**Kick-off: self-holding servo for robot joints**

Schools, university labs and small workshops buy our brackets and links from the catalogue. They keep asking for a strong joint drive that stays put when the power goes off. We will add a servo with its own position control. We plan 5,000 a year at a middle price. Cost matters, but a servo that drops its load costs us more.

What it must do:
- On 12 V, start and hold 5.9 N m, which is 6 kg on a 100 mm lever. The hub also carries that weight sideways. Hold it with the supply off.
- Run all day at 0.8 N m.
- Turn at 120 deg/s unloaded on 12 V.
- Travel ±180 degrees, with position read at the output to 4,096 counts per turn.
- Run on 8 to 12 V and draw no more than 1 A, apart from a short surge at starting.
- Take either a 0.5 to 2.5 ms pulse or 0 to 5 V as its command.

What it must fit:
- Flat customer plates with four M3 holes on 33 × 18 mm. The shaft is centred in the width, 9 mm inside one pair. The plate may cover the whole body.
- A 6 mm D shaft standing 26 mm above that face, with a flat 12 mm long and 5.5 mm across.
- A removable hub that takes links with four M3 screws on a 21 mm circle.

Limits over everything, hub included: 90 mm long, 36 mm wide, 80 mm high, 200 g.

It works indoors on a bench, in dry air. A school technician must be able to change a worn motor with hand tools and a soldering iron, without a press.

We have our own assembly benches, machining and test. Our regular suppliers cover sheet metal, plastics, electronics, castings, gear cutting, heat treatment, plating and standard parts.

**Design reasoning**

**What the joint has to carry**

The design load is 5.9 N m at the shaft with 6 kg × 9.81 = 59 N sideways at the hub. The everyday load is 0.8 N m. Levels below count from the underside of the case.

**Locking first, then speed**

1. **A single-start worm.** Its lead is 0.942 mm on a 5.7 mm pitch diameter, so the lead angle is atan(0.942 / 17.9) = 3.0°. It locks from a friction of about 0.05, and greased steel gives about 0.08. A two-start worm would waste less power, but at 6° it needs 0.10 to lock and could let the arm sink.

2. **Three spur stages after the worm.** A small 12 V motor runs at about 15,000 rpm behind its electronics, and the output needs 20 rpm. The train is 40 × 32/11 × 32/13 × 31/12 = 740:1, which gives 122 deg/s. With only two spur stages, each needs about 4.3:1. The last wheel then has 52 teeth of module 0.6 and is 31.9 mm across. With 1.5 mm walls and 0.5 mm clearance it fills the 36 mm width, with no slack.

3. **A 370 brushed motor.** At a friction of 0.08 I estimate the train at 31% efficient. The peak needs 5.9 / (740 × 0.31) = 26 mN m, and this motor stalls at 41. That is about 1.5 N m per ampere above the idle 0.25 A, so the peak takes about 4.1 A and 0.8 N m takes 0.8 A. The worm's thrust of about 65 N falls on the motor's front ball bearing, whose axial rating the supplier must confirm.

**Teeth for the peak**

4. **Coarser teeth toward the output.** The spur modules are 0.4, 0.5 and 0.6, with wheel faces of 3, 4 and 7 mm. The last mesh carries 5.9 N m / 9.3 mm = 634 N. On 7 mm of face, with flank radii of 1.23 and 3.18 mm, the contact pressure is about 2,000 MPa. All gears and the worm are therefore case-hardened 16MnCr5. At 0.8 N m the pressure falls to about 730 MPa. Root bending and the worm's point contact are still to be worked out.

5. **Pinions cut on their own spindles.** The wheels press onto knurls. Loose pinions this small would have little wall left round a bore. A shift of +0.4 module keeps the 11 to 13 teeth from being undercut, and the wheels take −0.4, so the centre distances stay standard.

**Bearings in 32 mm of width**

6. **Sintered bushes on the output.** The last mesh pushes with 634 / cos 20° = 675 N, of which the lid bush takes 199 N. The sideways load adds 59 × 48.7 / 19.7 = 146 N. A 6 × 10 mm ball bearing has a static rating near 220 N, so it loses to a flanged bush. The floor bush sees up to about 560 N, or 23 MPa, which must be checked against its maker's limit. A picked shim sets 0.1 mm of end play.

7. **Wrapped bushes for the spindles.** The worst one carries about 500 N on 3 × 3 mm, or 56 MPa, against the usual 140 MPa for such liners at low speed.

8. **A bush beyond the worm.** The mesh lies 10.8 mm from the motor's face on a 2 mm shaft. A cast upright holds the shaft's tip, so the worm cannot bend away from its wheel.

**A case that lets the motor out**

9. **A die-cast A380 tub and lid.** Two plates on pillars would be cheaper to start, but would need a motor bracket, a bearing upright and side covers to keep the grease in. The casting includes all of these. At 5,000 a year I expect the dies to pay, which is still to be costed.

10. **One open end.** The motor's screws face inward. With the gears lifted out, a straight driver reaches both through the open end, and an apron on the lid closes it. The worm is 6.3 mm across and passes the 6.4 mm pilot hole, so motor and worm change as one.

11. **A clear mounting face.** It lies at 21.7 mm on raised bosses. The can's top reaches 20.1 and the lid screws' heads 21.3, so a flat plate covers everything.

**Reading the output, not the motor**

12. **A magnet on the shaft's tail.** Common single-turn potentiometers have a dead band and wear. A 6 mm magnet has neither problem. It turns 0.5 mm above the control board, and the sensor on the far side reads it through the board at 2.1 mm.

13. **The board under the case, on four 8 mm posts.** Laid flat behind the motor, a 45 mm board would break the length limit. All parts face away from the case, clear of the magnet.

14. **A current limit with a starting boost.** The bridge chops at 0.9 A, which leaves 0.1 A of the brief's 1 A for the electronics and the bridge's tolerance. The controller may lift this to 4.9 A for half a second. Two motor wires loop under the case to a screw terminal, and no wire crosses the joint.

**Making**

- Case and lid: die cast with at least 1° of draft (none on the two motor screws' seats, which the foundry must confirm), then faced, reamed and tapped. The case's upright seats are cut in one set-up, and the motor's pilot hole and tip-bush seat in another, so each group stays in line.
- Wheels: turned, hobbed, case-hardened, bores ground.
- Spindles: turned, knurled, hobbed, case-hardened with the knurl masked, journals ground.
- Worm: turned and threaded. Its bore is plugged during hardening, so it stays soft for the motor's spline.
- Shaft: 42CrMo4, turned, knurled, flat milled, hardened, ground, nickel plated.
- Hub: turned from 42CrMo4 bar, quenched and tempered to a yield of at least 750 MPa, D bore broached, nickel plated.
- Magnet holder: turned 6061-T6.
- Bought: motor, bushes, shim, magnet, posts, screws and the board's components.

**Assembly**

1. Press the bushes into case and lid, the worm on the motor, and the wheels on their spindles and shaft.
2. Pass the worm through the end wall and screw the motor on from inside.
3. Drop in the shim, first gear, output shaft, second gear and third gear, and grease them.
4. Lower the lid. Its 4 mm pegs find their holes before the spindles reach their bushes. Fit four M2 screws.
5. Fit the magnet holder, posts, board, wires and hub.

To change a motor, take off hub, customer's plate, board, magnet holder and lid, lift out the gears, and unsolder the wires. The new motor comes with its worm pressed on.

**Check against the brief**

- Start and hold 5.9 N m: to be tested. The boost covers it up to a friction of about 0.10, but the supply must give 4.9 A. On 8 V I estimate only 4.9 N m. The hub's grip sets its material. Beside its set screw, 8 mm of flat is left, and 5.9 N m / (8 × 1.63² / 2) gives about 550 MPa, twice the yield of 6061. In 6061 the set screw would have to carry part of the torque, and a load that may fall can't rest on that. The hub is therefore 42CrMo4 with a yield of at least 750 MPa, which takes the torque on the flat alone if the pressure is even, and adds about 17 g. A linear rise would bring about 830 MPa to the flat's edge, where the hub would yield slightly until the pressure evens out.
- Hold with supply off: the worm locks by its angle. Holding under vibration, and the hub's grip, are to be tested. The grip of the output gear's knurl needs a sum before release.
- 0.8 N m all day: 0.8 A against the motor's rated 1.2 A. Wear and heat are to be tested.
- 120 deg/s unloaded: 122 calculated, to be tested. With under 2% in hand, the motor's lowest speed must be agreed with its supplier. At 0.8 N m it drops by about a tenth.
- ±180 degrees: met in the mechanism. Limits are electronic, with no hard stop. The sensor reads both ends as the same angle, so without a memory the arm could sweep a full turn the wrong way after switching on there, and hit someone. A small FRAM chip on the board therefore keeps the side, as frequent writing could wear out the controller's flash. The controller corrects it whenever the arm is beyond 90 degrees, and at switching on relies on it only beyond 135, so a power cut during writing does no harm. The worm keeps the arm in place meanwhile. After a motor change, setting the zero in mid-travel sets the side anew as well. Switching on at both ends is to be tested.
- 4,096 counts: 12-bit sensor, to be tested through the board. Tooth play alone lets the shaft move 0.05 / 9.3 rad = 0.3°, more than three counts.
- 8 to 12 V, 1 A: to be tested. Outside the boost the bridge holds the motor to 0.9 A, and the electronics add about 25 mA, which makes about 0.93 A. A load on the header's 5 V supply could bring 1.0 A before the bridge's tolerance, so it must be capped.
- Commands: both enter at the four-pin header. Firmware is to be tested.
- Plate, shaft and hub interfaces: met, with M3 on 33 × 18 mm, 9 mm from shaft to near pair, 26 mm of shaft, a 12 × 5.5 mm flat and a 21 mm hub circle.
- Size: met, at 80.2 × 32 × 70.5 mm against 90 × 36 × 80.
- Indoors in dry air: met, with greased gears and a plated shaft and hub.
- Mass: to be weighed. I estimate up to 197 g, of which the steel hub takes 26 g. That leaves only 3 g for a heavier motor or thicker castings.
- Motor change without a press: met, though the whole train comes out. The magnet holder sits on a round tail, so the zero must be set again.
- Middle price: not costed. Four hardened gear stages are the main risk.

design.py (build123d, millimetres) builds the pieces and their assembly, and ends with product, the parts list, where each made piece names the folder of its shop programs. Its other words: bodies: what moves as one, the first standing still; joins: how the copies of a body hold; joints: a tree, each at 0 in the pose drawn; couples: gears, screws, belts and cables; cables: drawn only; order: each copy with the way it comes from, and how far; show: about six seconds of the product at work; stands: false if it is held, hung or bolted down; mounted: what a wall, door or bench holds; yearly: how many are made in a year; spec: the ratings, loads, sizes and flows of such a product; drives: what moves each axis; tools: tool points with their payload; tolerances: datums, sizes and fits that matter, by piece. Part 1 of 2:

FILE: design.py
"""Open-frame worm gear robot servo.

A 370 motor drives a self-locking worm and three spur stages in a die-cast case. A magnet on the tail of the output
shaft turns over the angle sensor of the control board, which hangs under the case on four posts.
The lid comes off by its screws; spindles and shaft then lift out, and a straight driver reaches the motor's screws.
Plan positions count from the output axis, levels from the underside of the case.
"""
from math import acos, atan, atan2, copysign, cos, degrees, pi, radians, sin, sqrt, tan
from typing import NamedTuple

from build123d import *


# Case
CASE_L, CASE_W, CASE_H, CASE_R = 46, 32, 18, 2.5
FREE_END = 15
MOTOR_END = FREE_END - CASE_L
CASE_X = FREE_END - CASE_L / 2
EDGE_R = 0.6
WALL, FLOOR = 1.5, 1.5
OUTER_DRAFT, INNER_DRAFT, BOSS_DRAFT = 1, 2, 3
ROOM_R = 1.3
STOCK = 0.3  # left by the die on faces that are machined
LEAD_IN, BREAK = 0.3, 0.2  # chamfers of seats and of plain edges
MOUNTS = [(x, y) for x in (9, -24) for y in (-9, 9)]  # M3 on 33 x 18, the mounting face of the 46 x 32 frame
MOUNT_THREAD, MOUNT_PITCH, MOUNT_MOUTH = 3, 0.5, 3.7
MOUNT_BOSS_D, PIN_BOSS_D, RING_D = 7.6, 6.6, 13.2
FLOOR_BOSS_H, FLOOR_RING_D, FLOOR_PIN_BOSS_D = 2, 14, 6
BOSS_R, FLOOR_RING_R = 0.3, 1.3

# Lid
LID_T, LID_BOSS_H, LID_DRAFT = 2, 1.7, 2
LID_SCREW_Y = 13.5
LID_SCREWS = [(12.7, -LID_SCREW_Y), (12.7, LID_SCREW_Y), (-21, -LID_SCREW_Y), (-28.5, LID_SCREW_Y)]
LID_THREAD, LID_PITCH, LID_HEAD_D, LID_HEAD_H, SCALLOP_D = 2, 0.4, 3.5, 1.3, 4
LID_SCREW_L, LID_HOLE_D = 6, 2.4
LID_TAP_DEPTH, LID_DRILL_DEPTH = 5, 6.5
SCREW_POST_R = 1.8
OPENING = LID_SCREW_Y - SCREW_POST_R  # half width of the open end, which the lid's apron closes
PEG_Y = 13.7
PEGS = [(0, -PEG_Y), (0, PEG_Y)]
PEG_D, PEG_L, PEG_LEAD_IN, PEG_HOLE_D, PEG_HOLE_L, PEG_POST_W = 2.47, 4, 0.4, 2.5, 4.5, 4.4
LID_GAP = 0.25  # between the lid and the motor, and on each side of the apron
APRON_T, APRON_ROOT_R = 1.7, 0.5
FLOOR_END = 13.4
LID_TOP = CASE_H + LID_T + LID_BOSS_H

# Motor, size 370
MOTOR_D, MOTOR_L = 24.4, 30.8
MOTOR_Y, MOTOR_Z = -2.5, 7.9
PILOT_D, PILOT_L = 6.4, 1.7  # the 370 motor's face: 6.4 boss and two M3 at 17
MOTOR_HOLES, MOTOR_HOLE_ANGLE = 17, 60  # from upright, so that a 3 mm driver passes posts and pads
MOTOR_THREAD, MOTOR_PITCH, MOTOR_SCREW_L, MOTOR_HEAD_D, MOTOR_HOLE_D = 3, 0.5, 4, 5.7, 3.4
MOTOR_SCREWS = [(MOTOR_Y - side * MOTOR_HOLES / 2 * sin(radians(MOTOR_HOLE_ANGLE)),
                 MOTOR_Z + side * MOTOR_HOLES / 2 * cos(radians(MOTOR_HOLE_ANGLE))) for side in (1, -1)]
MOTOR_PAD_W = 20
SEAT_W = 6  # upright seat under each motor screw's head
MOTOR_SEATS = [MOTOR_END + WALL + (CASE_H - z + SEAT_W / 2) * tan(radians(INNER_DRAFT)) for _, z in MOTOR_SCREWS]
WELL_L, WELL_W, WELL_FLOOR, WELL_PAD = 7.4, 5, 0.6, 1  # well in the floor for the lower screw's head
CAN_T, MOTOR_COLLAR = 0.8, 2.4  # the motor's threads are only as long as their collars
MOTOR_SHAFT_D, MOTOR_SHAFT_L, SPLINE_D, SPLINE_FROM, SPLINE_TO = 2, 15, 2.02, 3, 12
MOTOR_BEARING_CUP_D, MOTOR_BEARING_CUP_L = 8.6, 2.9  # round the front ball bearing, 2 x 7 x 2.5, which takes the worm's thrust both ways
TAG_R, TAG_ANGLE, TAG_L = 9.1, 25, 3.4
MAGNET_GAP_ANGLE, MAGNET_STOP_ANGLE = 45, 25


class Gear(NamedTuple):
    """An involute gear; the shift is in modules."""
    teeth: int
    module: float
    shift: float
    width: float
    helix: float = 0

    @property
    def pitch_r(self):
        return self.teeth * self.module / cos(radians(self.helix)) / 2

    @property
    def tip_r(self):
        return self.pitch_r + self.module * (1 + self.shift)

    @property
    def root_r(self):
        return self.tip_r - 2.25 * self.module


class Spindle(NamedTuple):
    """A pinion cut on its own shaft. From the pinion's outer face, its wheel stops at seat and the far thrust shoulder lies at end."""
    pinion: Gear
    wheel: Gear
    bore: float
    body_d: float
    bush_bore: float
    seat: float
    end: float


# Gear train
PRESSURE_ANGLE, BACKLASH, SHIFT = 20, 0.025, 0.4
WORM_MODULE, WORM_PITCH_D, WORM_LEAD, WORM_L = 0.3, 5.7, 0.942, 10
WORM_D, WORM_ROOT_D = WORM_PITCH_D + 2 * WORM_MODULE, WORM_PITCH_D - 2.5 * WORM_MODULE  # passes the pilot hole
WORM_GROOVE, WORM_CHAMFER = 0.22, 0.7  # the groove's width at its root; the chamfers take off the thread's feather ends
LEAD_ANGLE = degrees(atan(WORM_LEAD / pi / WORM_PITCH_D))  # 3 degrees: it locks from a friction of 0.05, so also while it turns
WORM_WHEEL = Gear(40, WORM_MODULE, 0, 2.6, LEAD_ANGLE)  # a crossed helical gear, which wants hard steel on both sides
FIRST_PINION = Gear(11, 0.4, SHIFT, 3.8)
SECOND_WHEEL = Gear(32, 0.4, -SHIFT, 3)
SECOND_PINION = Gear(13, 0.5, SHIFT, 4.5)
THIRD_WHEEL = Gear(32, 0.5, -SHIFT, 4)
OUTPUT_PINION = Gear(12, 0.6, SHIFT, 7)
OUTPUT_GEAR = Gear(31, 0.6, -SHIFT, 7)
WORM_WHEEL_BORE, WHEEL_BORE, OUTPUT_BORE = 3.5, 5, 6.5  # each wheel is pressed on a straight knurl
KNURL_PITCH, KNURL_GRIP = 0.3, 0.08  # the grip is over the crests, which rolling raises by half a pitch (DIN 82)
NECK_D = 6

# The three spindles' axes, each at its centre distance from the last
AXIS_Y = (SECOND_PINION.pitch_r + THIRD_WHEEL.pitch_r) / 2
AXIS_X = -sqrt((OUTPUT_PINION.pitch_r + OUTPUT_GEAR.pitch_r) ** 2 - AXIS_Y ** 2)
WHEEL_Y = MOTOR_Y + WORM_PITCH_D / 2 + WORM_WHEEL.pitch_r
WHEEL_X = AXIS_X - sqrt((FIRST_PINION.pitch_r + SECOND_WHEEL.pitch_r) ** 2 - (WHEEL_Y - AXIS_Y) ** 2)
FIRST, SECOND, THIRD = AXES = [(WHEEL_X, WHEEL_Y), (AXIS_X, AXIS_Y), (AXIS_X, -AXIS_Y)]

# Their journals run in wrapped bushes (ISO 3547), pressed flush into pads of floor and lid
SMALL_BORE, SMALL_SEAT_D, LARGE_BORE, LARGE_SEAT_D, LINER_L = 2, 3.5, 3, 4.5, 3
SEAT_DS = [SMALL_SEAT_D, LARGE_SEAT_D, LARGE_SEAT_D]
LINER_GRIP, LINER_OVERSIZE, JOURNAL_UNDERSIZE, JOURNAL_L = 0.02, 0.02, 0.01, 3
SEAT_DEPTH, REAMER_STOCK, REAMER_RUNOUT = LINER_L - 0.15, 0.2, 0.5  # the bush's chamfer enters the run-out
PAD_WALL, PAD_TOP = 0.95, 2.1
LAND, END_PLAY = 0.2, 0.2  # the thrust shoulders stand clear of the teeth

# Levels of the gears' undersides
OUTPUT_Z = PAD_TOP + LAND
WORM_WHEEL_Z = MOTOR_Z - WORM_WHEEL.width / 2
SECOND_Z = OUTPUT_Z + OUTPUT_GEAR.width + 0.4
FIRST_TOP = WORM_WHEEL_Z + WORM_WHEEL.width + FIRST_PINION.width
TRAIN_TOP = SECOND_Z + SECOND_WHEEL.width + SECOND_PINION.width
THIRD_Z = TRAIN_TOP - THIRD_WHEEL.width
LID_PADS = [top + LAND + END_PLAY for top in (FIRST_TOP, TRAIN_TOP, TRAIN_TOP)]
FIRST_SPINDLE = Spindle(FIRST_PINION, WORM_WHEEL, WORM_WHEEL_BORE, 3.2, SMALL_BORE, FIRST_PINION.width, FIRST_TOP - PAD_TOP)
SECOND_SPINDLE = Spindle(SECOND_PINION, SECOND_WHEEL, WHEEL_BORE, 4, LARGE_BORE, SECOND_PINION.width, TRAIN_TOP - PAD_TOP)
THIRD_SPINDLE = Spindle(OUTPUT_PINION, THIRD_WHEEL, WHEEL_BORE, 4, LARGE_BORE, THIRD_Z - OUTPUT_Z, TRAIN_TOP + LAND - OUTPUT_Z)

# Beyond the worm the motor's shaft runs in a bush, in an upright of the floor that is reamed in line with the pilot hole
WORM_START = -28.6
STEADY_X, STEADY_T, STEADY_W, STEADY_TOP, STEADY_DRAFT = -17.3, 1.7, 5.1, 10.6, 1.5
TIP_BUSH_D, TIP_BUSH_L, TIP_PLAY = 3.5, 2, 0.04

# Output bearings: flanged sintered bushes
SHAFT_D = 6
LID_BUSH_D, LID_BUSH_FLANGE_D, BUSH_D, BUSH_FLANGE_D = 10, 12, 8, 10
BUSH_L, BUSH_FLANGE_T, BUSH_GRIP, BUSH_RECESS = 4, 1, 0.03, 0.6
LID_BUSH_Z = LID_TOP - BUSH_L
THRUST_SHIM_D, THRUST_SHIM_BORE, SHIM_T, SHAFT_PLAY = 12, 6.1, 0.2, 0.1  # the shim, 0.1 to 0.3 thick, is picked to set this play
BUSH_SEAT_Z = OUTPUT_Z - SHAFT_PLAY - SHIM_T - BUSH_FLANGE_T

# Output shaft
SHAFT_TOP = LID_TOP + 26
FLAT_L, FLAT_ACROSS = 12, 5.5  # 6 mm D shaft
JOURNAL_D = 5.97  # runs in both bushes and slips into the hub
COLLAR_D = 8
TAIL_D, TAIL_L, TAIL_Z, TAIL_PLAY = 5, 3.6, -2.5, 0.03

# Hub
HUB_D, HUB_T, HUB_BOSS_D, HUB_BOSS_L, HUB_CHAMFER = 28, 3, 15, 11.5, 0.4
HUB_HOLES, HUB_HOLE_ANGLE, HUB_PCD, HUB_THREAD, HUB_PITCH, HUB_MOUTH = 4, 45, 21, 3, 0.5, 3.8
SET_THREAD, SET_PITCH, SET_MOUTH = 4, 0.7, 4.8
SET_L = 4
SET_Z = HUB_BOSS_L / 2
HUB_Z = SHAFT_TOP + 1 - HUB_T - HUB_BOSS_L
HUB_FLAT, HUB_FLAT_Z = FLAT_ACROSS - SHAFT_D / 2 + 0.02, SHAFT_TOP - FLAT_L - HUB_Z  # the bore is a D along the shaft's flat
OUTPUT_ANGLE = -41

# Posts, board and angle sensor
POST_AF, POST_L = 4.6, 8
POST_STUD, POST_BORE_L, BOARD_SCREW_L = 4, 5, 5
POST_ANGLES = [-33, -10, 0, 20]
BOARD_L, BOARD_W, BOARD_T, BOARD_R, BOARD_HOLE_D = 45, 31, 1.6, 1.5, 3.2
BOARD_X = -7.8
BOARD_BACK = -FLOOR_BOSS_H - POST_L
BOARD_FACE = BOARD_BACK - BOARD_T
HOLDER_D, HOLDER_L = 10, 7
MAGNET_D, MAGNET_T, MAGNET_POCKET_D = 6, 2.5, 6.1
HOLDER_Z = TAIL_Z - HOLDER_L
HOLDER_THREAD, HOLDER_PITCH, HOLDER_SCREW_L, HOLDER_SCREW_Z = 2.5, 0.45, 3, 4.9  # the holder comes off, so that the shaft lifts out

# The board's larger parts: x, y, and the turn as seen on the component side
SUPPLY_TERMINAL, MOTOR_TERMINAL = (-15.3, 11.1, 0), (-26.6, 0, -90)
TERMINAL_PITCH, TERMINAL_W, TERMINAL_H, TERMINAL_ENTRY, TERMINAL_HOLE_D = 5, 7.6, 10, 3, 1.3
TERMINAL_PINS = [(-TERMINAL_PITCH / 2, 0), (TERMINAL_PITCH / 2, 0)]
TRIMMERS = [(-5, 10.6, 0), (2, 10.6, 0)]
TRIMMER_L, TRIMMER_W, TRIMMER_H, TRIMMER_HOLE_D = 6.6, 7, 4.9, 0.8
GRID = 2.54
TRIMMER_PINS = [(-GRID, 0), (0, GRID), (GRID, 0)]
HEADER, HEADER_HOLE_D = (11.8, 0, -90), 1  # 2.54 mm pin header, for a servo lead
HEADER_PINS = [((k - 1.5) * GRID, 0) for k in range(4)]
CAPACITOR, CAPACITOR_D, CAPACITOR_H = (-16.2, -10, 90), 8, 10.2
DIP_SWITCH, DIP_L, DIP_W, DIP_H, DIP_SPAN = (-6.9, -7.6, 0), 9, 6.2, 2.6, 8.6
BUTTON = (9.2, -14.1, 0)
DEBUG_HOLES, DEBUG_HOLE_D = [(-2.2 + 2 * k, -14.1) for k in range(4)], 0.7
LEAD_L = 1.6  # clipped leads, beyond the board
WIRE_D = 1.6

CASE_Z = CAPACITOR_H - BOARD_FACE  # the underside of the case, above the floor
UP = (Align.CENTER, Align.CENTER, Align.MIN)
DOWN = (Align.CENTER, Align.CENTER, Align.MAX)


def slope(height, angle):
    return height * tan(radians(angle))


def polar(radius, angle):
    return radius * cos(angle), radius * sin(angle)


def turned(*outline):
    """A solid of revolution about Z, from the (radius, z) corners of its section."""
    with BuildPart() as body:
        with BuildSketch(Plane.XZ):
            Polygon(*outline, align=None)
        revolve(axis=Axis.Z)
    return body.part


def sleeve(outer_d, bore_d, length, edge=BREAK, mouth=BREAK):
    """A bored blank, standing on z = 0, with its edges and both mouths chamfered."""
    r, b = outer_d / 2, bore_d / 2
    rim = [(r - edge, 0), (r, edge), (r, length - edge), (r - edge, length)] if edge else [(r, 0), (r, length)]
    return turned((b, mouth), (b + mouth, 0), *rim, (b + mouth, length), (b, length - mouth))


def boss(diameter, height, edge=BOSS_R):
    """A cast boss on z = 0, with draft, a rounded top edge and a blend at its root."""
    r = diameter / 2
    foot = r + slope(height, BOSS_DRAFT)
    with BuildPart() as body:
        with BuildSketch(Plane.XZ) as section:
            Polygon((0, -0.5), (foot + 0.4, -0.5), (foot + 0.4, 0), (foot, 0), (r, height), (0, height), align=None)
            fillet([v for v in section.vertices() if abs(v.X - foot) < 0.01], BOSS_R)
            fillet(section.vertices().group_by(Axis.Y)[-1].sort_by(Axis.X)[-1], edge)
        revolve(axis=Axis.Z)
    return body.part


def pad(seat_d, height):
    """A drafted pad for a spindle's bush, on z = 0."""
    r = seat_d / 2 + PAD_WALL
    return Solid.make_cone(r + slope(height, LID_DRAFT), r, height)


def mouth(diameter):
    """A 90 degree countersink down from z = 0."""
    return turned((0, 0), (diameter / 2, 0), (0.5, 0.5 - diameter / 2), (0, 0.5 - diameter / 2))


def reamed_hole(diameter, depth):
    """A reamed blind hole down from z = 0, with its lead-in and the drill's run-out."""
    r, drill = diameter / 2, (diameter - REAMER_STOCK) / 2
    return turned((0, 0), (r + BREAK, 0), (r, -BREAK), (r, -depth), (drill, -depth),
                  (drill, -depth - REAMER_RUNOUT), (0, -depth - REAMER_RUNOUT))


def steady():
    """The upright that carries the tip of the motor's shaft, with a blend at its root."""
    with BuildPart() as upright:
        with BuildSketch(Plane.XY.offset(STEADY_TOP)):
            RectangleRounded(STEADY_T, STEADY_W, 0.7)
        extrude(amount=FLOOR - STEADY_TOP, taper=-STEADY_DRAFT)
        with Locations((0, 0, FLOOR)):
            Box(STEADY_T + 2, STEADY_W + 2, 0.5, align=DOWN)
        fillet([e for e in upright.edges() if abs(e.center().Z - FLOOR) < 0.01 and abs(e.center().X) < STEADY_T / 2 + 0.5
                and abs(e.center().Y) < STEADY_W / 2 + 0.5], EDGE_R)
    return upright.part


def case_room(bottom):
    """The core of the case from the rim down: inside the walls, round the posts of screws and pegs, out of the open end."""
    inner_x, inner_y, beyond = MOTOR_END + WALL, CASE_W / 2 - WALL, FREE_END + 3
    (end_x, _), _, (side_x, _), (corner_x, _) = LID_SCREWS
    with BuildPart() as room:
        with BuildSketch(Plane.XY.offset(CASE_H)) as plan:
            with Locations(((inner_x + beyond) / 2, 0)):
                Rectangle(beyond - inner_x, 2 * inner_y)
            post_y = OPENING + 5
            with Locations((end_x - SCREW_POST_R + 5, post_y), (end_x - SCREW_POST_R + 5, -post_y),
                           (corner_x + SCREW_POST_R - 5, post_y)):
                RectangleRounded(10, 10, SCREW_POST_R - 0.4, mode=Mode.SUBTRACT)
            with Locations((side_x, -post_y)):
                RectangleRounded(2 * SCREW_POST_R, 10, SCREW_POST_R - 0.4, mode=Mode.SUBTRACT)
            with Locations(*[(x, copysign(post_y, y)) for x, y in PEGS]):
                RectangleRounded(PEG_POST_W, 10, SCREW_POST_R - 0.4, mode=Mode.SUBTRACT)
            fillet([v for v in plan.vertices() if abs(v.Y) > inner_y - 0.01 or v.X < inner_x + 0.01], ROOM_R)
        extrude(amount=bottom - CASE_H, taper=INNER_DRAFT)
    return room.part


def case_core(top):
    """All that the core forms in the case: the room, the well for a screw's head, and the notch for the apron."""
    well_y = MOTOR_SCREWS[1][0]
    with BuildPart() as core:
        add(case_room(FLOOR))
        fillet(core.edges().group_by(Axis.Z)[0], EDGE_R)
        if top > CASE_H:
            extrude(core.faces().sort_by(Axis.Z)[-1], amount=top - CASE_H, taper=-INNER_DRAFT)
        with BuildPart(mode=Mode.PRIVATE) as deeper:
            with BuildSketch(Plane.XY.offset(WELL_FLOOR)):
                with Locations((MOTOR_END, well_y)):
                    RectangleRounded(2 * WELL_L, WELL_W, 2)
            with BuildSketch(Plane.XY):
                with Locations((FLOOR_END + 5, 0)):
                    Rectangle(10, CASE_W)
            extrude(amount=3, taper=-BOSS_DRAFT)
            add(case_room(0), mode=Mode.INTERSECT)
        add(deeper.part)
        for (y, z), seat in zip(MOTOR_SCREWS, MOTOR_SEATS):
            with Locations((seat - 0.5, y, z)):
                Box(1, SEAT_W, SEAT_W, mode=Mode.SUBTRACT)
    return core.part


def case_casting(stock=STOCK):
    """The case as it leaves the die, with stock on its rim, its pads and its motor face."""
    top, lean = CASE_H + stock, slope(CASE_H, OUTER_DRAFT)
    with BuildPart() as casting:
        with BuildSketch():
            with Locations((CASE_X, 0)):
                RectangleRounded(CASE_L - 2 * lean, CASE_W - 2 * lean, CASE_R - lean)
        extrude(amount=top, taper=-OUTER_DRAFT)
        fillet(casting.edges().group_by(Axis.Z)[0], EDGE_R)
        with BuildSketch(Plane.XY.offset(EDGE_R + BREAK)):  # pad for the motor, which is milled square
            with Locations((MOTOR_END + 0.4, MOTOR_Y)):
                Rectangle(2 * (0.4 + BREAK), MOTOR_PAD_W)
        extrude(amount=top - EDGE_R - BREAK, taper=-OUTER_DRAFT)
        with Locations(Plane.XY.rotated((180, 0, 0))):
            add(boss(FLOOR_RING_D, FLOOR_BOSS_H, FLOOR_RING_R))
        for diameter, places in ((MOUNT_BOSS_D, MOUNTS), (FLOOR_PIN_BOSS_D, AXES)):
            with Locations(*[Location((x, y, 0), (180, 0, 0)) for x, y in places]):
                add(boss(diameter, FLOOR_BOSS_H))
        with BuildSketch():  # pad under the well
            with Locations((MOTOR_END + 1 + WELL_L / 2 + 0.7, MOTOR_SCREWS[1][0])):
                RectangleRounded(WELL_L + 1.4, WELL_W + 2, 1.5)
        extrude(amount=-WELL_PAD, taper=10)
        with Locations(*[Location((x, y, -FLOOR_BOSS_H), (180, 0, 0)) for x, y in MOUNTS]):
            add(mouth(MOUNT_MOUTH), mode=Mode.SUBTRACT)
        add(case_core(top), mode=Mode.SUBTRACT)
        for (x, y), seat_d in zip(AXES, SEAT_DS):
            with Locations((x, y, FLOOR)):
                add(pad(seat_d, PAD_TOP + stock - FLOOR))
        with Locations((STEADY_X, MOTOR_Y)):
            add(steady())
        add(bush_core(), mode=Mode.SUBTRACT)
    return casting.part


def bush_core():
    """The tapered pin that cores the bush's seat."""
    r = BUSH_D / 2 - STOCK
    return turned((0, FLOOR), (r, FLOOR), (r - slope(FLOOR + FLOOR_BOSS_H, BOSS_DRAFT), -FLOOR_BOSS_H), (0, -FLOOR_BOSS_H))


def make_case():
    with BuildPart() as case:
        add(case_casting(0))
        split(bisect_by=Plane.YZ.offset(MOTOR_END))
        with Locations((0, 0, BUSH_SEAT_Z)):
            Cylinder((BUSH_FLANGE_D + BUSH_RECESS) / 2, FLOOR, align=UP, mode=Mode.SUBTRACT)
            Cylinder(BUSH_D / 2, BUSH_L, align=DOWN, mode=Mode.SUBTRACT)
            add(mouth(BUSH_D + 2 * LEAD_IN), mode=Mode.SUBTRACT)
        for (x, y), seat_d in zip(AXES, SEAT_DS):
            with Locations((x, y, PAD_TOP)):
                add(reamed_hole(seat_d, SEAT_DEPTH), mode=Mode.SUBTRACT)
        with Locations(*[(x, y, CASE_H) for x, y in PEGS]):
            add(reamed_hole(PEG_HOLE_D, PEG_HOLE_L), mode=Mode.SUBTRACT)
        with Locations(*[(x, y, FLOOR) for x, y in MOUNTS]):
            Cylinder(MOUNT_THREAD / 2, FLOOR + FLOOR_BOSS_H, align=DOWN, mode=Mode.SUBTRACT)
        with Locations(*[(x, y, CASE_H) for x, y in LID_SCREWS]):
            core_r = (LID_THREAD - LID_PITCH) / 2
            add(turned((0, 0), (LID_THREAD / 2, 0), (LID_THREAD / 2, -LID_TAP_DEPTH), (core_r, -LID_TAP_DEPTH),
                       (core_r, -LID_DRILL_DEPTH), (0, -LID_DRILL_DEPTH - slope(core_r, 20))), mode=Mode.SUBTRACT)
        with BuildSketch(Plane.YZ.offset(MOTOR_END)):
            with Locations((MOTOR_Y, MOTOR_Z)):
                Circle(PILOT_D / 2)
            with Locations(*MOTOR_SCREWS):
                Circle(MOTOR_HOLE_D / 2)
        extrude(amount=WALL + 1, mode=Mode.SUBTRACT)
        with Locations(Location((MOTOR_END, MOTOR_Y, MOTOR_Z), (0, -90, 0))):
            add(mouth(PILOT_D + 2 * LEAD_IN), mode=Mode.SUBTRACT)
        with Locations(Location((STEADY_X, MOTOR_Y, MOTOR_Z), (0, -90, 0))):
            Cylinder(TIP_BUSH_D / 2, TIP_BUSH_L + 1, mode=Mode.SUBTRACT)
            with Locations((0, 0, TIP_BUSH_L / 2)):
                add(mouth(TIP_BUSH_D + 2 * BREAK), mode=Mode.SUBTRACT)
    return case.part


def lid_bush_core():
    """The tapered pin that cores the seat of the lid's bush."""
    r, high = LID_BUSH_D / 2 - STOCK, LID_T + LID_BOSS_H
    return turned((0, 0), (r, 0), (r - slope(high, BOSS_DRAFT), high), (0, high))


def lid_casting(stock=STOCK):
    """The lid as it leaves the die, on its joint face z = 0, with stock on its pads and pegs."""
    half = OPENING - LID_GAP
    with BuildPart() as casting:
        with BuildSketch():
            with Locations((CASE_X + LID_GAP / 2, 0)):
                RectangleRounded(CASE_L - LID_GAP, CASE_W, CASE_R)
        extrude(amount=LID_T, taper=LID_DRAFT)
        fillet(casting.edges().group_by(Axis.Z)[-1], EDGE_R - 0.1)
        for diameter, places in ((MOUNT_BOSS_D, MOUNTS), (PIN_BOSS_D, [SECOND, THIRD]), (RING_D, [(0, 0)])):
            with Locations(*[(x, y, LID_T) for x, y in places]):
                add(boss(diameter, LID_BOSS_H))
        with Locations(*[(x, y, LID_T) for x, y in LID_SCREWS]):
            Cone(SCALLOP_D / 2, SCALLOP_D / 2 + slope(LID_T, BOSS_DRAFT), LID_T, align=UP, mode=Mode.SUBTRACT)
        with Locations(*[(x, y, LID_T + LID_BOSS_H) for x, y in MOUNTS]):
            add(mouth(MOUNT_MOUTH), mode=Mode.SUBTRACT)
        for level in (0, CASE_H):  # the apron
            with BuildSketch(Plane.XY.offset(-level)):
                with Locations((FREE_END - APRON_T / 2, 0)):
                    Rectangle(APRON_T - 2 * slope(level, OUTER_DRAFT), 2 * (half - slope(level, INNER_DRAFT)))
        loft(ruled=True)
        root = [e for e in casting.edges().filter_by(Axis.Y) if (e.center() - Vector(FREE_END - APRON_T, 0, 0)).length < 0.01]
        fillet(root, APRON_ROOT_R)
        for (x, y), seat_d, level in zip(AXES, SEAT_DS, LID_PADS):
            with Locations(Location((x, y, 0), (180, 0, 0))):
                add(pad(seat_d, CASE_H - level + stock))
        with Locations(*[Location((x, y, 0), (180, 0, 0)) for x, y in PEGS]):
            r = PEG_D / 2
            if stock:
                Cone(r + BREAK + slope(PEG_L, BOSS_DRAFT), r + BREAK, PEG_L, align=UP)
            else:
                add(turned((0, 0), (r, 0), (r, PEG_L - PEG_LEAD_IN), (r - PEG_LEAD_IN, PEG_L), (0, PEG_L)))
        add(lid_bush_core(), mode=Mode.SUBTRACT)
    return casting.part


def make_lid():
    high, shoulder, r = LID_T + LID_BOSS_H, LID_BUSH_Z + BUSH_FLANGE_T - CASE_H, LID_BUSH_D / 2
    with BuildPart() as lid:
        add(lid_casting(0))
        Cylinder(r, high, align=UP, mode=Mode.SUBTRACT)
        Cylinder((LID_BUSH_FLANGE_D + BUSH_RECESS) / 2, shoulder, align=UP, mode=Mode.SUBTRACT)
        with Locations(Location((0, 0, shoulder), (180, 0, 0))):
            add(turned((0, 0), (r + LEAD_IN, 0), (r - LEAD_IN, -2 * LEAD_IN), (0, -2 * LEAD_IN)), mode=Mode.SUBTRACT)
        for (x, y), seat_d, level in zip(AXES, SEAT_DS, LID_PADS):
            with Locations(Location((x, y, level - CASE_H), (180, 0, 0))):
                add(reamed_hole(seat_d, SEAT_DEPTH), mode=Mode.SUBTRACT)
        with Locations(*MOUNTS):
            Cylinder(MOUNT_THREAD / 2, high, align=UP, mode=Mode.SUBTRACT)
        with Locations(*LID_SCREWS):
            Cylinder(LID_HOLE_D / 2, LID_T, align=UP, mode=Mode.SUBTRACT)
    return lid.part


def tooth_outline(gear):
    """Involute teeth with rounded roots; one tooth is centred on +X."""
    alpha, step = radians(PRESSURE_ANGLE), 2 * pi / gear.teeth
    base_r, foot_r = gear.pitch_r * cos(alpha), gear.root_r + 0.3 * gear.module
    thickness = pi * gear.pitch_r / gear.teeth + 2 * gear.shift * gear.module * tan(alpha) - BACKLASH

    def half_angle(radius):
        roll = acos(min(base_r / radius, 1))
        return thickness / 2 / gear.pitch_r + tan(alpha) - alpha - tan(roll) + roll

    radii = [foot_r + (gear.tip_r - foot_r) * k / 5 for k in range(6)]
    with BuildSketch() as outline:
        with BuildLine():
            for centre in (k * step for k in range(gear.teeth)):
                rising = [polar(r, centre - half_angle(r)) for r in radii]
                falling = [polar(r, centre + half_angle(r)) for r in reversed(radii)]
                Spline(*rising)
                ThreePointArc(rising[-1], polar(gear.tip_r, centre), falling[0])
                Spline(*falling)
                ThreePointArc(falling[-1], polar(gear.root_r, centre + step / 2), polar(foot_r, centre + step - half_angle(foot_r)))
        make_face()
    return outline.face()


def wheel(gear, bore):
    """A plain gear on z = 0, for a knurled seat."""
    with BuildPart() as part:
        if gear.helix:
            twist = degrees(slope(gear.width, gear.helix) / gear.pitch_r)
            add(Solid.extrude_linear_with_rotation(tooth_outline(gear), (0, 0, 0), (0, 0, gear.width), twist))
        else:
            extrude(tooth_outline(gear), amount=gear.width, dir=(0, 0, 1))
        add(sleeve(2 * gear.tip_r + 1, bore, gear.width, 0, BREAK), mode=Mode.INTERSECT)
    return part.part


def spindle_ends(spindle, knurl_d, journal_d):
    """The (radius, z) corners of a spindle's two ends, each from its tip to the pinion."""
    r, body, seat = journal_d / 2, spindle.body_d / 2, knurl_d / 2
    top, foot = spindle.end + JOURNAL_L, -LAND - JOURNAL_L
    nose = min(spindle.seat + spindle.wheel.width + seat - body, spindle.end - LAND / 2)  # where the knurl's lead-in begins
    neck = [(NECK_D / 2, spindle.seat), (NECK_D / 2, spindle.pinion.width)] if spindle.seat > spindle.pinion.width else []
    return ([(r - LEAD_IN, top), (r, top - LEAD_IN), (r, spindle.end), (body, spindle.end), (body, nose), (seat, nose + body - seat),
             (seat, spindle.seat), *neck],
            [(r - LEAD_IN, foot), (r, foot + LEAD_IN), (r, -LAND), (body, -LAND), (body, 0)])


def spindle_body(spindle):
    """Solid, with the pinion on z = 0; the wheel is pressed on from above."""
    upper, lower = spindle_ends(spindle, spindle.bore + KNURL_GRIP, spindle.bush_bore - JOURNAL_UNDERSIZE)
    with BuildPart() as part:
        extrude(tooth_outline(spindle.pinion), amount=spindle.pinion.width, dir=(0, 0, 1))
        for corners in (upper, lower):
            add(turned((0, corners[0][1]), *corners, (0, corners[-1][1])))
    return part.part


def make_first_pinion():
    return spindle_body(FIRST_SPINDLE)


def make_second_pinion():
    return spindle_body(SECOND_SPINDLE)


def make_output_pinion():
    return spindle_body(THIRD_SPINDLE)


def make_worm_wheel():
    return wheel(WORM_WHEEL, WORM_WHEEL_BORE)


def make_second_wheel():
    return wheel(SECOND_WHEEL, WHEEL_BORE)


def make_third_wheel():
    return wheel(THIRD_WHEEL, WHEEL_BORE)


def make_output_gear():
    return wheel(OUTPUT_GEAR, OUTPUT_BORE)


def make_worm():
    """One start, right hand; on +X a groove is centred at each whole lead from z = 0."""
    root, over = WORM_ROOT_D / 2, WORM_D / 2 + 0.1
    wide = WORM_GROOVE / 2 + slope(over - root, PRESSURE_ANGLE)
    with BuildPart(mode=Mode.PRIVATE) as groove:
        with BuildLine():
            Helix(WORM_LEAD, WORM_LEAD, WORM_PITCH_D / 2)
        with BuildSketch(Plane.XZ):
            Polygon((root, -WORM_GROOVE / 2), (over, -wide), (over, wide), (root, WORM_GROOVE / 2), align=None)
        sweep(is_frenet=True)
    with BuildPart() as worm:
        add(sleeve(WORM_D, MOTOR_SHAFT_D, WORM_L, edge=WORM_CHAMFER, mouth=LEAD_IN).rotate(Axis.Z, 45))
        for turn in range(-1, int(WORM_L / WORM_LEAD) + 2):
            with Locations((0, 0, turn * WORM_LEAD)):
                add(groove.part, mode=Mode.SUBTRACT)
    return worm.part


def make_output_shaft():
    tail, journal, seat, collar = (TAIL_D - TAIL_PLAY) / 2, JOURNAL_D / 2, (OUTPUT_BORE + KNURL_GRIP) / 2, COLLAR_D / 2
    foot, shoulder = TAIL_Z - TAIL_L, OUTPUT_Z + OUTPUT_GEAR.width
    with BuildPart() as shaft:
        add(turned((0, foot), (tail - LEAD_IN, foot), (tail, foot + LEAD_IN), (tail, TAIL_Z), (journal - BREAK, TAIL_Z),
                   (journal, TAIL_Z + BREAK), (journal, OUTPUT_Z), (seat, OUTPUT_Z + LEAD_IN), (seat, shoulder),
                   (collar, shoulder), (collar, LID_BUSH_Z - BREAK), (collar - BREAK, LID_BUSH_Z), (journal, LID_BUSH_Z),
                   (journal, SHAFT_TOP - LEAD_IN), (journal - LEAD_IN, SHAFT_TOP), (0, SHAFT_TOP)))
        with Locations((FLAT_ACROSS - SHAFT_D / 2 + 1, 0, SHAFT_TOP)):
            Box(2, SHAFT_D, FLAT_L, align=DOWN, mode=Mode.SUBTRACT)
    return shaft.part


def make_hub():
    with BuildPart() as hub:
        Cylinder(HUB_BOSS_D / 2, HUB_BOSS_L, align=UP)
        with Locations((0, 0, HUB_BOSS_L)):
            Cylinder(HUB_D / 2, HUB_T, align=UP)
        Cylinder(SHAFT_D / 2, HUB_BOSS_L + HUB_T, align=UP, mode=Mode.SUBTRACT)
        rims = hub.edges().filter_by(GeomType.CIRCLE)
        chamfer([e for e in rims if e.radius > HUB_BOSS_D / 2 + 1 or abs(e.center().Z - HUB_BOSS_L) > 1], HUB_CHAMFER)
        with Locations((HUB_FLAT + 1, 0, HUB_FLAT_Z)):  # drives on the shaft's flat, and stops on its shoulder
            Box(2, SHAFT_D, FLAT_L, align=UP)
        with Locations((0, 0, HUB_BOSS_L + HUB_T)):
            with PolarLocations(HUB_PCD / 2, HUB_HOLES, HUB_HOLE_ANGLE):
                CounterSinkHole(HUB_THREAD / 2, HUB_MOUTH / 2, HUB_T, 90)
        with Locations(Location((HUB_BOSS_D / 2, 0, SET_Z), (0, 90, 0))):
            CounterSinkHole(SET_THREAD / 2, SET_MOUTH / 2, HUB_BOSS_D / 2, 90)
    return hub.part


def make_magnet_holder():
    with BuildPart() as holder:
        add(sleeve(HOLDER_D, TAIL_D, HOLDER_L, LEAD_IN))
        Cylinder(MAGNET_POCKET_D / 2, MAGNET_T, align=UP, mode=Mode.SUBTRACT)
        with Locations(Rotation(180, 0, 0)):
            add(mouth(MAGNET_POCKET_D + 2 * LEAD_IN), mode=Mode.SUBTRACT)
        with Locations(Location((-HOLDER_D / 2, 0, HOLDER_SCREW_Z), (0, -90, 0))):
            Cylinder(HOLDER_THREAD / 2, HOLDER_D / 2, align=DOWN, mode=Mode.SUBTRACT)
    return holder.part


def on_board(x, y, turn=0):
    """A place on the component side, in the board's own coordinates: the board hangs face down, so y is mirrored."""
    return Location((x, -y, BOARD_T), (0, 0, turn))


def make_board():
    leads = [([SUPPLY_TERMINAL, MOTOR_TERMINAL], TERMINAL_PINS, TERMINAL_HOLE_D), (TRIMMERS, TRIMMER_PINS, TRIMMER_HOLE_D),
             ([HEADER], HEADER_PINS, HEADER_HOLE_D), (DEBUG_HOLES, [(0, 0)], DEBUG_HOLE_D), (MOUNTS, [(0, 0)], BOARD_HOLE_D)]
    with BuildPart() as board:
        with BuildSketch():
            with Locations((BOARD_X, 0)):
                RectangleRounded(BOARD_L, BOARD_W, BOARD_R)
        extrude(amount=BOARD_T)
        for parts, pins, diameter in leads:
            with Locations(*[on_board(*part) * Pos(*pin) for part in parts for pin in pins]):
                Hole(diameter / 2)
    return board.part


# Bought parts


def make_motor_stator():
    """Can, field magnets, bearings and brush cap. The front face is z = 0 and +X points up."""
    r, inside, bore = MOTOR_D / 2, MOTOR_D / 2 - CAN_T, MOTOR_SHAFT_D / 2 + 0.02
    with BuildPart() as motor:
        Cylinder(r, MOTOR_L, align=DOWN)
        fillet(motor.edges().group_by(Axis.Z)[-1], 0.9)
        chamfer(motor.edges().group_by(Axis.Z)[0], BREAK)
        with Locations((0, 0, -MOTOR_L)):
            Cylinder(inside, 0.4, align=UP, mode=Mode.SUBTRACT)
        with Locations((0, 0, -CAN_T)):
            Cylinder(inside, MOTOR_L - CAN_T - 3, align=DOWN, mode=Mode.SUBTRACT)
        add(turned((0, PILOT_L), (PILOT_D / 2 - 0.4, PILOT_L), (PILOT_D / 2 - 0.01, PILOT_L - 0.4), (PILOT_D / 2 - 0.01, 0), (0, 0)))
        Cylinder(MOTOR_BEARING_CUP_D / 2, MOTOR_BEARING_CUP_L, align=DOWN)
        with Locations((0, 0, -MOTOR_L + 1)):
            Cylinder(PILOT_D / 2, 1 + PILOT_L, align=DOWN)
        fillet(motor.edges().group_by(Axis.Z)[0], 0.5)
        with BuildSketch(Plane.XY.offset(-3.5)):  # two ferrite arcs
            Circle(inside)
            Circle(9, mode=Mode.SUBTRACT)
            Rectangle(MOTOR_D, 7, rotation=MAGNET_GAP_ANGLE, mode=Mode.SUBTRACT)
        extrude(amount=-19)
        with Locations((0, 0, -MOTOR_L + 3)):  # carbon brushes in their holders
            with PolarLocations(5.5, 2, TAG_ANGLE):
                Box(6.4, 2.4, 3.2, align=UP)
        with PolarLocations(MOTOR_HOLES / 2, 2, MOTOR_HOLE_ANGLE):
            Cylinder(2.2, MOTOR_COLLAR, align=DOWN)
            Cylinder(MOTOR_THREAD / 2, MOTOR_COLLAR, align=DOWN, mode=Mode.SUBTRACT)
        Hole(bore)
        for side in (-1, 1):  # lanced magnet stops
            with Locations((0, 0, -1.5)):
                with PolarLocations(r, 2, MAGNET_GAP_ANGLE + side * MAGNET_STOP_ANGLE):
                    Box(1.2, 2.4, 1, mode=Mode.SUBTRACT)
        with Locations((0, 0, -MOTOR_L)):
            with PolarLocations(r, 4, MAGNET_GAP_ANGLE + 45):  # crimps that hold the cap
                Box(1.4, 2.4, 1.8, mode=Mode.SUBTRACT)
            with PolarLocations(4.8, 2, TAG_ANGLE + 90):  # vents
                Box(1, 3, 7, mode=Mode.SUBTRACT)
            with PolarLocations(TAG_R, 2, TAG_ANGLE):  # solder tags in their insulators
                with Locations((0, 0, 0.5)):
                    Box(2.2, 4.6, 0.8, align=DOWN)
                Box(0.4, 2, TAG_L, align=DOWN)
                with Locations((0, 0, 1.1 - TAG_L)):
                    Cylinder(0.5, 1, rotation=(0, 90, 0), mode=Mode.SUBTRACT)
    return motor.part


def make_motor_rotor():
    """Shaft with a spline and a plain tip, three wound poles and the commutator."""
    r, spline, shoulder = MOTOR_SHAFT_D / 2, SPLINE_D / 2, -MOTOR_BEARING_CUP_L - 0.05
    with BuildPart() as rotor:
        add(turned((0, -MOTOR_L - PILOT_L), (r, -MOTOR_L - PILOT_L), (r, 3.05 - MOTOR_L), (2.25, 3.05 - MOTOR_L), (2.25, -22), (2, -22),
                   (2, shoulder), (r, shoulder), (r, SPLINE_FROM), (spline, SPLINE_FROM), (spline, SPLINE_TO), (r, SPLINE_TO),
                   (r, MOTOR_SHAFT_L - LEAD_IN), (r - LEAD_IN, MOTOR_SHAFT_L), (0, MOTOR_SHAFT_L)))
        with BuildSketch(Plane.XY.offset(-6)):
            Circle(8.7)
            Circle(7.5, mode=Mode.SUBTRACT)
            with PolarLocations(8, 3, 60):
                Rectangle(3, 2, mode=Mode.SUBTRACT)
            with PolarLocations(4.5, 3):
                Rectangle(7, 2.6)
        extrude(amount=-14)
        with Locations((0, 0, -13)):
            with PolarLocations(4.6, 3):
                Box(3.8, 7, 18)
    return rotor.part


def cross_head_screw(thread, length, head_d, head_h):
    r, rim = thread / 2, head_d / 2
    with BuildPart() as screw:
        with BuildSketch(Plane.XZ):
            with BuildLine():
                Polyline((0.57 * rim, head_h), (0, head_h), (0, -length), (0.76 * r, -length), (r, 0.24 * r - length), (r, 0), (rim, 0),
                         (rim, 0.45 * head_h))
                RadiusArc((rim, 0.45 * head_h), (0.57 * rim, head_h), -0.9 * rim)
            make_face()
        revolve(axis=Axis.Z)
        for turn in (0, 90):
            with BuildSketch(Plane.XZ.rotated((0, 0, turn))):
                Polygon((-0.55 * rim, head_h), (-0.15 * rim, 0.3 * head_h), (0.15 * rim, 0.3 * head_h), (0.55 * rim, head_h), align=None)
            extrude(amount=0.12 * rim, both=True, mode=Mode.SUBTRACT)
    return screw.part


def make_lid_screw():
    return cross_head_screw(LID_THREAD, LID_SCREW_L, LID_HEAD_D, LID_HEAD_H)


def make_board_screw():
    return cross_head_screw(MOUNT_THREAD, BOARD_SCREW_L, 5.6, 2.4)


def make_motor_screw():
    r, rim, high = MOTOR_THREAD / 2, MOTOR_HEAD_D / 2, 1.65
    with BuildPart() as screw:
        with BuildSketch(Plane.XZ):
            with BuildLine():
                Polyline((1.2, high), (0, high), (0, -MOTOR_SCREW_L), (r - 0.35, -MOTOR_SCREW_L), (r, 0.35 - MOTOR_SCREW_L), (r, 0),
                         (rim, 0), (rim, 0.25))
                RadiusArc((rim, 0.25), (1.2, high), -rim)
            make_face()
        revolve(axis=Axis.Z)
        with BuildSketch(Plane.XY.offset(high)):
            RegularPolygon(1, 6, major_radius=False)
        extrude(amount=-1, mode=Mode.SUBTRACT)
    return screw.part


def set_screw(thread, length, key):
    with BuildPart() as screw:
        Cylinder(thread / 2, length, align=DOWN)
        chamfer(screw.edges().group_by(Axis.Z)[0], 0.12 * thread)
        with BuildSketch():
            RegularPolygon(key / 2, 6, major_radius=False)
        extrude(amount=-0.4 * length, mode=Mode.SUBTRACT)
    return screw.part


def make_set_screw():
    return set_screw(SET_THREAD, SET_L, 2)


def make_holder_screw():
    return set_screw(HOLDER_THREAD, HOLDER_SCREW_L, 1.3)


def make_post():
    with BuildPart() as post:
        with BuildSketch():
            RegularPolygon(POST_AF / 2, 6, major_radius=False)
        extrude(amount=POST_L)
        corner = POST_AF / 2 + 0.5
        add(turned((0, 0), (POST_AF / 2, 0), (corner, 0.3), (corner, POST_L - 0.3), (POST_AF / 2, POST_L), (0, POST_L)), mode=Mode.INTERSECT)
        Cylinder(MOUNT_THREAD / 2, POST_L + POST_STUD, align=UP)
        chamfer(post.edges().group_by(Axis.Z)[-1], LEAD_IN)
        Cylinder(MOUNT_THREAD / 2, POST_BORE_L, align=UP, mode=Mode.SUBTRACT)
    return post.part


def plain_bush(seat_d, bore_d, length):
    with BuildPart() as bush:
        add(sleeve(seat_d + LINER_GRIP, bore_d, length, LEAD_IN, 0.1))
    return bush.part


def make_small_spindle_bush():
    return plain_bush(SMALL_SEAT_D, SMALL_BORE + LINER_OVERSIZE, LINER_L)


def make_spindle_bush():
    return plain_bush(LARGE_SEAT_D, LARGE_BORE + LINER_OVERSIZE, LINER_L)


def make_tip_bush():
    return plain_bush(TIP_BUSH_D, MOTOR_SHAFT_D + TIP_PLAY, TIP_BUSH_L)


def make_thrust_shim():
    with BuildPart() as shim:
        Cylinder(THRUST_SHIM_D / 2, SHIM_T, align=UP)
        Hole(THRUST_SHIM_BORE / 2)
    return shim.part


def flanged_bush(seat_d, flange_d):
    """Its flange stands on z = 0."""
    r, bore = (seat_d + BUSH_GRIP) / 2, SHAFT_D / 2
    foot, top = BUSH_FLANGE_T - BUSH_L, BUSH_FLANGE_T
    with BuildPart() as bush:
        add(turned((bore, foot + BREAK), (bore + BREAK, foot), (r - LEAD_IN, foot), (r, foot + LEAD_IN), (r, 0), (flange_d / 2, 0),
                   (flange_d / 2, top), (bore + LEAD_IN, top), (bore, top - LEAD_IN)))
    return bush.part


def make_bush():
    return flanged_bush(BUSH_D, BUSH_FLANGE_D)


def make_lid_bush():
    return flanged_bush(LID_BUSH_D, LID_BUSH_FLANGE_D)


def make_magnet():
    with BuildPart() as magnet:
        Cylinder(MAGNET_D / 2, MAGNET_T, align=UP)
        chamfer(magnet.edges().filter_by(GeomType.CIRCLE), 0.15)
    return magnet.part


def lead(diameter, hole_d):
    """A lead down through the board from z = 0, in its solder."""
    r, fill, tip = diameter / 2, hole_d / 2 - 0.02, -BOARD_T - LEAD_L
    return turned((0, 0), (fill, 0), (fill, -BOARD_T), (r, -BOARD_T - 0.8), (r, tip + BREAK), (0.1, tip), (0, tip))


def make_terminal():
    """Two screw clamps; the wires enter from -Y."""
    half = TERMINAL_W / 2
    with BuildPart() as terminal:
        with BuildSketch(Plane.YZ):
            Polygon((-half, 0), (half, 0), (half, 5.5), (2.9, 6), (2.5, TERMINAL_H), (-2.5, TERMINAL_H), (-half, 6.3), align=None)
        extrude(amount=TERMINAL_PITCH, both=True)
        with Locations(*TERMINAL_PINS):
            add(lead(1, TERMINAL_HOLE_D))
            with Locations((0, 0, TERMINAL_H)):
                Cylinder(1.9, 1.2, align=DOWN, mode=Mode.SUBTRACT)
                Box(0.6, 3.2, 1.9, align=DOWN, mode=Mode.SUBTRACT)
            with Locations((0, -half / 2, TERMINAL_ENTRY)):
                Box(3, half + 2, 3, mode=Mode.SUBTRACT)
    return terminal.part


def make_trimmer():
    with BuildPart() as trimmer:
        Box(TRIMMER_L, TRIMMER_W, TRIMMER_H, align=UP)
        with Locations((0, 0, TRIMMER_H)):
            add(sleeve(3.6, 3, 0.6, 0, 0.05).moved(Pos(0, 0, -0.4)), mode=Mode.SUBTRACT)
            Box(3.2, 0.6, 0.9, align=DOWN, mode=Mode.SUBTRACT)
            Box(0.6, 2, 0.9, align=DOWN, mode=Mode.SUBTRACT)
        with Locations((-1.7, -TRIMMER_W / 2, 1.5), (1.7, -TRIMMER_W / 2, 1.5)):
            Box(0.8, 0.8, TRIMMER_H, align=UP, mode=Mode.SUBTRACT)
        with Locations(*TRIMMER_PINS):
            add(lead(0.5, TRIMMER_HOLE_D))
    return trimmer.part


def make_capacitor():
    half, base_h, cut = CAPACITOR_D / 2 + 0.15, 1.4, 1.2
    with BuildPart() as capacitor:
        with BuildSketch():
            Polygon((-half, cut - half), (cut - half, -half), (half, -half), (half, half), (cut - half, half), (-half, half - cut), align=None)
        extrude(amount=base_h)
        Cylinder(CAPACITOR_D / 2, CAPACITOR_H, align=UP)
        fillet(capacitor.edges().group_by(Axis.Z)[-1], 0.7)
        with Locations((0, 0, base_h + 1.2)):
            Torus(CAPACITOR_D / 2 + 0.3, 0.55, mode=Mode.SUBTRACT)
        Box(CAPACITOR_D + 1.4, 0.9, 0.25, align=UP)
    return capacitor.part


def make_dip_switch():
    with BuildPart() as switch:
        Box(DIP_L, DIP_W, DIP_H, align=UP)
        with GridLocations(GRID, 0, 3, 1):
            with Locations((0, 0, DIP_H)):
                Box(1.3, 3.2, 0.8, align=DOWN, mode=Mode.SUBTRACT)
            with Locations((0, 0.8, DIP_H + 0.3)):
                Box(1.1, 1.2, 1.2, align=DOWN)
            Box(0.7, DIP_SPAN + 1, 0.25, align=UP)
            Box(0.7, DIP_W + 1.2, 1.3, align=UP)
    return switch.part


def at(x, y, z):
    """A point given by its plan position and its level."""
    return [x, y, CASE_Z + z]


def heading(start, end):
    return degrees(atan2(end[1] - start[1], end[0] - start[0]))


def spindle_at(axis, top, mate):
    """The first two spindles stand with their pinion up, and a tooth toward its mate."""
    return Pos(*at(*axis, top)) * Rot(0, 0, heading(axis, mate)) * Rot(180, 0, 0)


def wheel_at(gear, axis, level, mate):
    """A wheel turns a gap toward its mate."""
    return Pos(*at(*axis, level)) * Rot(0, 0, heading(axis, mate) + 180 / gear.teeth)

OUTPUT = (0, 0)
MOTOR = Plane(at(MOTOR_END, MOTOR_Y, MOTOR_Z), x_dir=(0, 0, 1), z_dir=(1, 0, 0)).location
WORM = Pos(*at(WORM_START, MOTOR_Y, MOTOR_Z)) * Rot(0, 90, 0) * Rot(0, 0, 90 - 360 * (WHEEL_X - WORM_START) / WORM_LEAD)
WORM_WHEEL_TURN = -90 - degrees(slope(WORM_WHEEL.width / 2, LEAD_ANGLE) / WORM_WHEEL.pitch_r)
SHAFT = Pos(0, 0, CASE_Z) * Rot(0, 0, OUTPUT_ANGLE)
BOARD = Pos(0, 0, CASE_Z + BOARD_BACK) * Rot(180, 0, 0)

if __name__ == "__main__":
    small_bush, spindle_bush, post = make_small_spindle_bush(), make_spindle_bush(), make_post()
    lid_screw, board_screw, motor_screw = make_lid_screw(), make_board_screw(), make_motor_screw()
    terminal, trimmer = make_terminal(), make_trimmer()
    assembly = Compound(children=[
        Pos(0, 0, CASE_Z) * make_case(),  # Gear case-1
        Pos(0, 0, CASE_Z + CASE_H) * make_lid(),  # Lid-1
        *[Pos(*at(x, y, CASE_H + LID_T)) * lid_screw for x, y in LID_SCREWS],  # Lid screw, thread lock
        MOTOR * make_motor_stator(),  # Motor stator-1
        MOTOR * make_motor_rotor(),  # Motor rotor-1
        *[Pos(*at(x, y, z)) * Rot(0, 90, 0) * motor_screw for (y, z), x in zip(MOTOR_SCREWS, MOTOR_SEATS)],  # Motor screw, thread lock
        WORM * make_worm(),  # Worm-1
        Pos(*at(STEADY_X - TIP_BUSH_L / 2, MOTOR_Y, MOTOR_Z)) * Rot(0, 90, 0) * make_tip_bush(),  # Tip bush-1
        *[Pos(*at(*FIRST, z)) * small_bush for z in (PAD_TOP - LINER_L, LID_PADS[0])],  # Small spindle bush
        *[Pos(*at(*axis, z)) * spindle_bush for z in (PAD_TOP - LINER_L, LID_PADS[1]) for axis in (SECOND, THIRD)],  # Spindle bush
        Pos(*at(*FIRST, WORM_WHEEL_Z)) * Rot(0, 0, WORM_WHEEL_TURN) * make_worm_wheel(),  # Worm wheel-1
        spindle_at(FIRST, FIRST_TOP, SECOND) * make_first_pinion(),  # First pinion-1
        wheel_at(SECOND_WHEEL, SECOND, SECOND_Z, FIRST) * make_second_wheel(),  # Second wheel-1
        spindle_at(SECOND, TRAIN_TOP, THIRD) * make_second_pinion(),  # Second pinion-1
        wheel_at(THIRD_WHEEL, THIRD, THIRD_Z, SECOND) * make_third_wheel(),  # Third wheel-1
        Pos(*at(*THIRD, OUTPUT_Z)) * Rot(0, 0, heading(THIRD, OUTPUT)) * make_output_pinion(),  # Output pinion-1
        wheel_at(OUTPUT_GEAR, OUTPUT, OUTPUT_Z, THIRD) * make_output_gear(),  # Output gear-1
        SHAFT * make_output_shaft(),  # Output shaft-1
        Pos(0, 0, CASE_Z + BUSH_SEAT_Z) * make_bush(),  # Bush-1
        Pos(0, 0, CASE_Z + BUSH_SEAT_Z + BUSH_FLANGE_T) * make_thrust_shim(),  # Thrust shim-1
        Pos(0, 0, CASE_Z + LID_BUSH_Z + BUSH_FLANGE_T) * Rot(180, 0, 0) * make_lid_bush(),  # Lid bush-1
        SHAFT * Pos(0, 0, HUB_Z) * make_hub(),  # Hub-1
        SHAFT * Pos(FLAT_ACROSS - SHAFT_D / 2 + SET_L, 0, HUB_Z + SET_Z) * Rot(0, 90, 0) * make_set_screw(),  # Set screw, thread lock-1
        SHAFT * Pos(0, 0, HOLDER_Z) * make_magnet_holder(),  # Magnet holder-1
        SHAFT * Pos(0, 0, HOLDER_Z) * make_magnet(),  # Encoder magnet-1
        SHAFT * Pos(-(TAIL_D - TAIL_PLAY) / 2 - HOLDER_SCREW_L, 0, HOLDER_Z + HOLDER_SCREW_Z) * Rot(0, -90, 0) * make_holder_screw(),  # Holder screw, thread lock-1
        *[Pos(*at(x, y, BOARD_BACK)) * Rot(0, 0, turn) * post for (x, y), turn in zip(MOUNTS, POST_ANGLES)],  # Post, thread lock
        BOARD * make_board(),  # Control board-1
        *[BOARD * on_board(x, y) * board_screw for x, y in MOUNTS],  # Board screw, thread lock
        BOARD * on_board(*SUPPLY_TERMINAL) * terminal,  # Supply terminal-1
        BOARD * on_board(*MOTOR_TERMINAL) * terminal,  # Motor terminal-1
        *[BOARD * on_board(*place) * trimmer for place in TRIMMERS],  # Trimmer
        BOARD * on_board(*CAPACITOR) * make_capacitor(),  # Bulk capacitor-1
        BOARD * on_board(*DIP_SWITCH) * make_dip_switch(),  # Mode switch-1
    ])


def thread(diameter, pitch, start, end, male=False):
    return {"male": male, "d": diameter, "pitch": pitch, "from": list(start), "to": list(end)}


def motor_tag(angle):
    """The eye of a motor tag."""
    up, across = polar(TAG_R, radians(angle))
    return at(MOTOR_END - MOTOR_L - TAG_L + 1.1, MOTOR_Y - across, MOTOR_Z + up)


def motor_wire(colour, tag_angle, y, *run):
    """From a motor tag, along the can, round a loop of slack over the board, and round the board's edge into its terminal.

    run: points (x, y, level), each with the wire's direction there."""
    x, level, radius = MOTOR_TERMINAL[0] - TERMINAL_W / 2 + 1, BOARD_FACE - TERMINAL_ENTRY, 3 * WIRE_D + 0.1
    points = [(at(*point), way) for point, way in run]
    bend = [(at(x, y, level + 2 * radius), FROM_MOTOR), (at(x - radius, y, level + radius), BELOW), (at(x, y, level), FROM_FREE_END),
            (at(MOTOR_TERMINAL[0], y, level), FROM_FREE_END)]
    through = [(motor_tag(tag_angle), BELOW), *points, *bend]
    return {"d": WIRE_D, "finish": f"{colour} plastic", "through": [["frame", point, list(way)] for point, way in through]}


def put(*copies, way=(0, 0, 1), travel=30, **more):
    return {"put": list(copies), "from": list(way), "travel": travel, **more}


def copies(name, count):
    return [f"{name}-{k + 1}" for k in range(count)]


MOTOR_NAME = ("370 brushed DC motor 12 V, 16000 rpm at 0.25 A, rated 1.2 A, stall 41 mNm at 6.3 A, front ball bearing, splined 2 mm shaft, "
              "PTC protector and suppression ring inside")
GEAR_STEEL = "case-hardening steel 16MnCr5"
TERMINAL_NAME = "PCB screw terminal, 2 ways, 5 mm pitch, 10 A"
CAST_FINISH = "#96989b aluminium"
FLOOR_BUSHES, LID_BUSHES = ["Small spindle bush-1", "Spindle bush-1", "Spindle bush-2"], ["Small spindle bush-2", "Spindle bush-3", "Spindle bush-4"]
BELOW, FROM_MOTOR, FROM_FREE_END = (0, 0, -1), (-1, 0, 0), (1, 0, 0)
TOOL_POINT = at(0, 0, HUB_Z + HUB_BOSS_L + HUB_T)

product = {
    "name": "Worm gear robot servo",
    "yearly": 5000,
    "pieces": {
        "Gear case": {"folder": "gear_case", "material": "aluminium A380", "finish": CAST_FINISH,
                      "threads": [thread(LID_THREAD, LID_PITCH, (x, y, CASE_H), (x, y, CASE_H - LID_TAP_DEPTH)) for x, y in LID_SCREWS]
                      + [thread(MOUNT_THREAD, MOUNT_PITCH, (x, y, -FLOOR_BOSS_H), (x, y, FLOOR)) for x, y in MOUNTS]},
        "Lid": {"folder": "lid", "material": "aluminium A380", "finish": CAST_FINISH,
                "threads": [thread(MOUNT_THREAD, MOUNT_PITCH, (x, y, LID_T + LID_BOSS_H), (x, y, 0)) for x, y in MOUNTS]},
        "Worm": {"folder": "worm", "material": GEAR_STEEL, "finish": "steel"},
        "Worm wheel": {"folder": "worm_wheel", "material": GEAR_STEEL, "finish": "steel"},
        "First pinion": {"folder": "first_pinion", "material": GEAR_STEEL, "finish": "steel"},
        "Second pinion": {"folder": "second_pinion", "material": GEAR_STEEL, "finish": "steel"},
        "Output pinion": {"folder": "output_pinion", "material": GEAR_STEEL, "finish": "steel"},
        "Second wheel": {"folder": "second_wheel", "material": GEAR_STEEL, "finish": "steel"},
        "Third wheel": {"folder": "third_wheel", "material": GEAR_STEEL, "finish": "steel"},
        "Output gear": {"folder": "output_gear", "material": GEAR_STEEL, "finish": "steel"},
        "Output shaft": {"folder": "output_shaft", "material": "alloy steel 42CrMo4", "finish": "nickel"},
        "Magnet holder": {"folder": "magnet_holder", "material": "aluminium 6061-T6", "finish": "aluminium"},
        "Hub": {"folder": "hub", "material": "alloy steel 42CrMo4", "finish": "nickel"},  # quenched and tempered, yield 750 MPa or more
        "Control board": {"folder": "control_board", "material": "FR4", "finish": "#3f1a4d plastic"},
        "Motor stator": {"bought": MOTOR_NAME, "finish": "zinc steel", "material": "steel", "grams": 33,
                         "threads": [thread(MOTOR_THREAD, MOTOR_PITCH, (x, y, 0), (x, y, -MOTOR_COLLAR))
                                     for x, y in (polar(side * MOTOR_HOLES / 2, radians(MOTOR_HOLE_ANGLE)) for side in (1, -1))]},
        "Motor rotor": {"bought": MOTOR_NAME, "finish": "copper", "material": "steel", "grams": 18},
        "Lid bush": {"bought": "oil-filled sintered iron flanged bush 6 x 10 x 4", "finish": "steel", "material": "sintered steel", "grams": 1.4},
        "Bush": {"bought": "oil-filled sintered bronze flanged bush 6 x 8 x 4", "finish": "bronze", "material": "sintered bronze", "grams": 0.8},
        "Tip bush": {"bought": "oil-filled sintered bronze bush 2 x 3.5 x 2", "finish": "bronze", "material": "sintered bronze", "grams": 0.1},
        "Small spindle bush": {"bought": "wrapped bush, PTFE and bronze on steel, ISO 3547 2 x 3.5 x 3", "finish": "bronze", "material": "steel", "grams": 0.15},
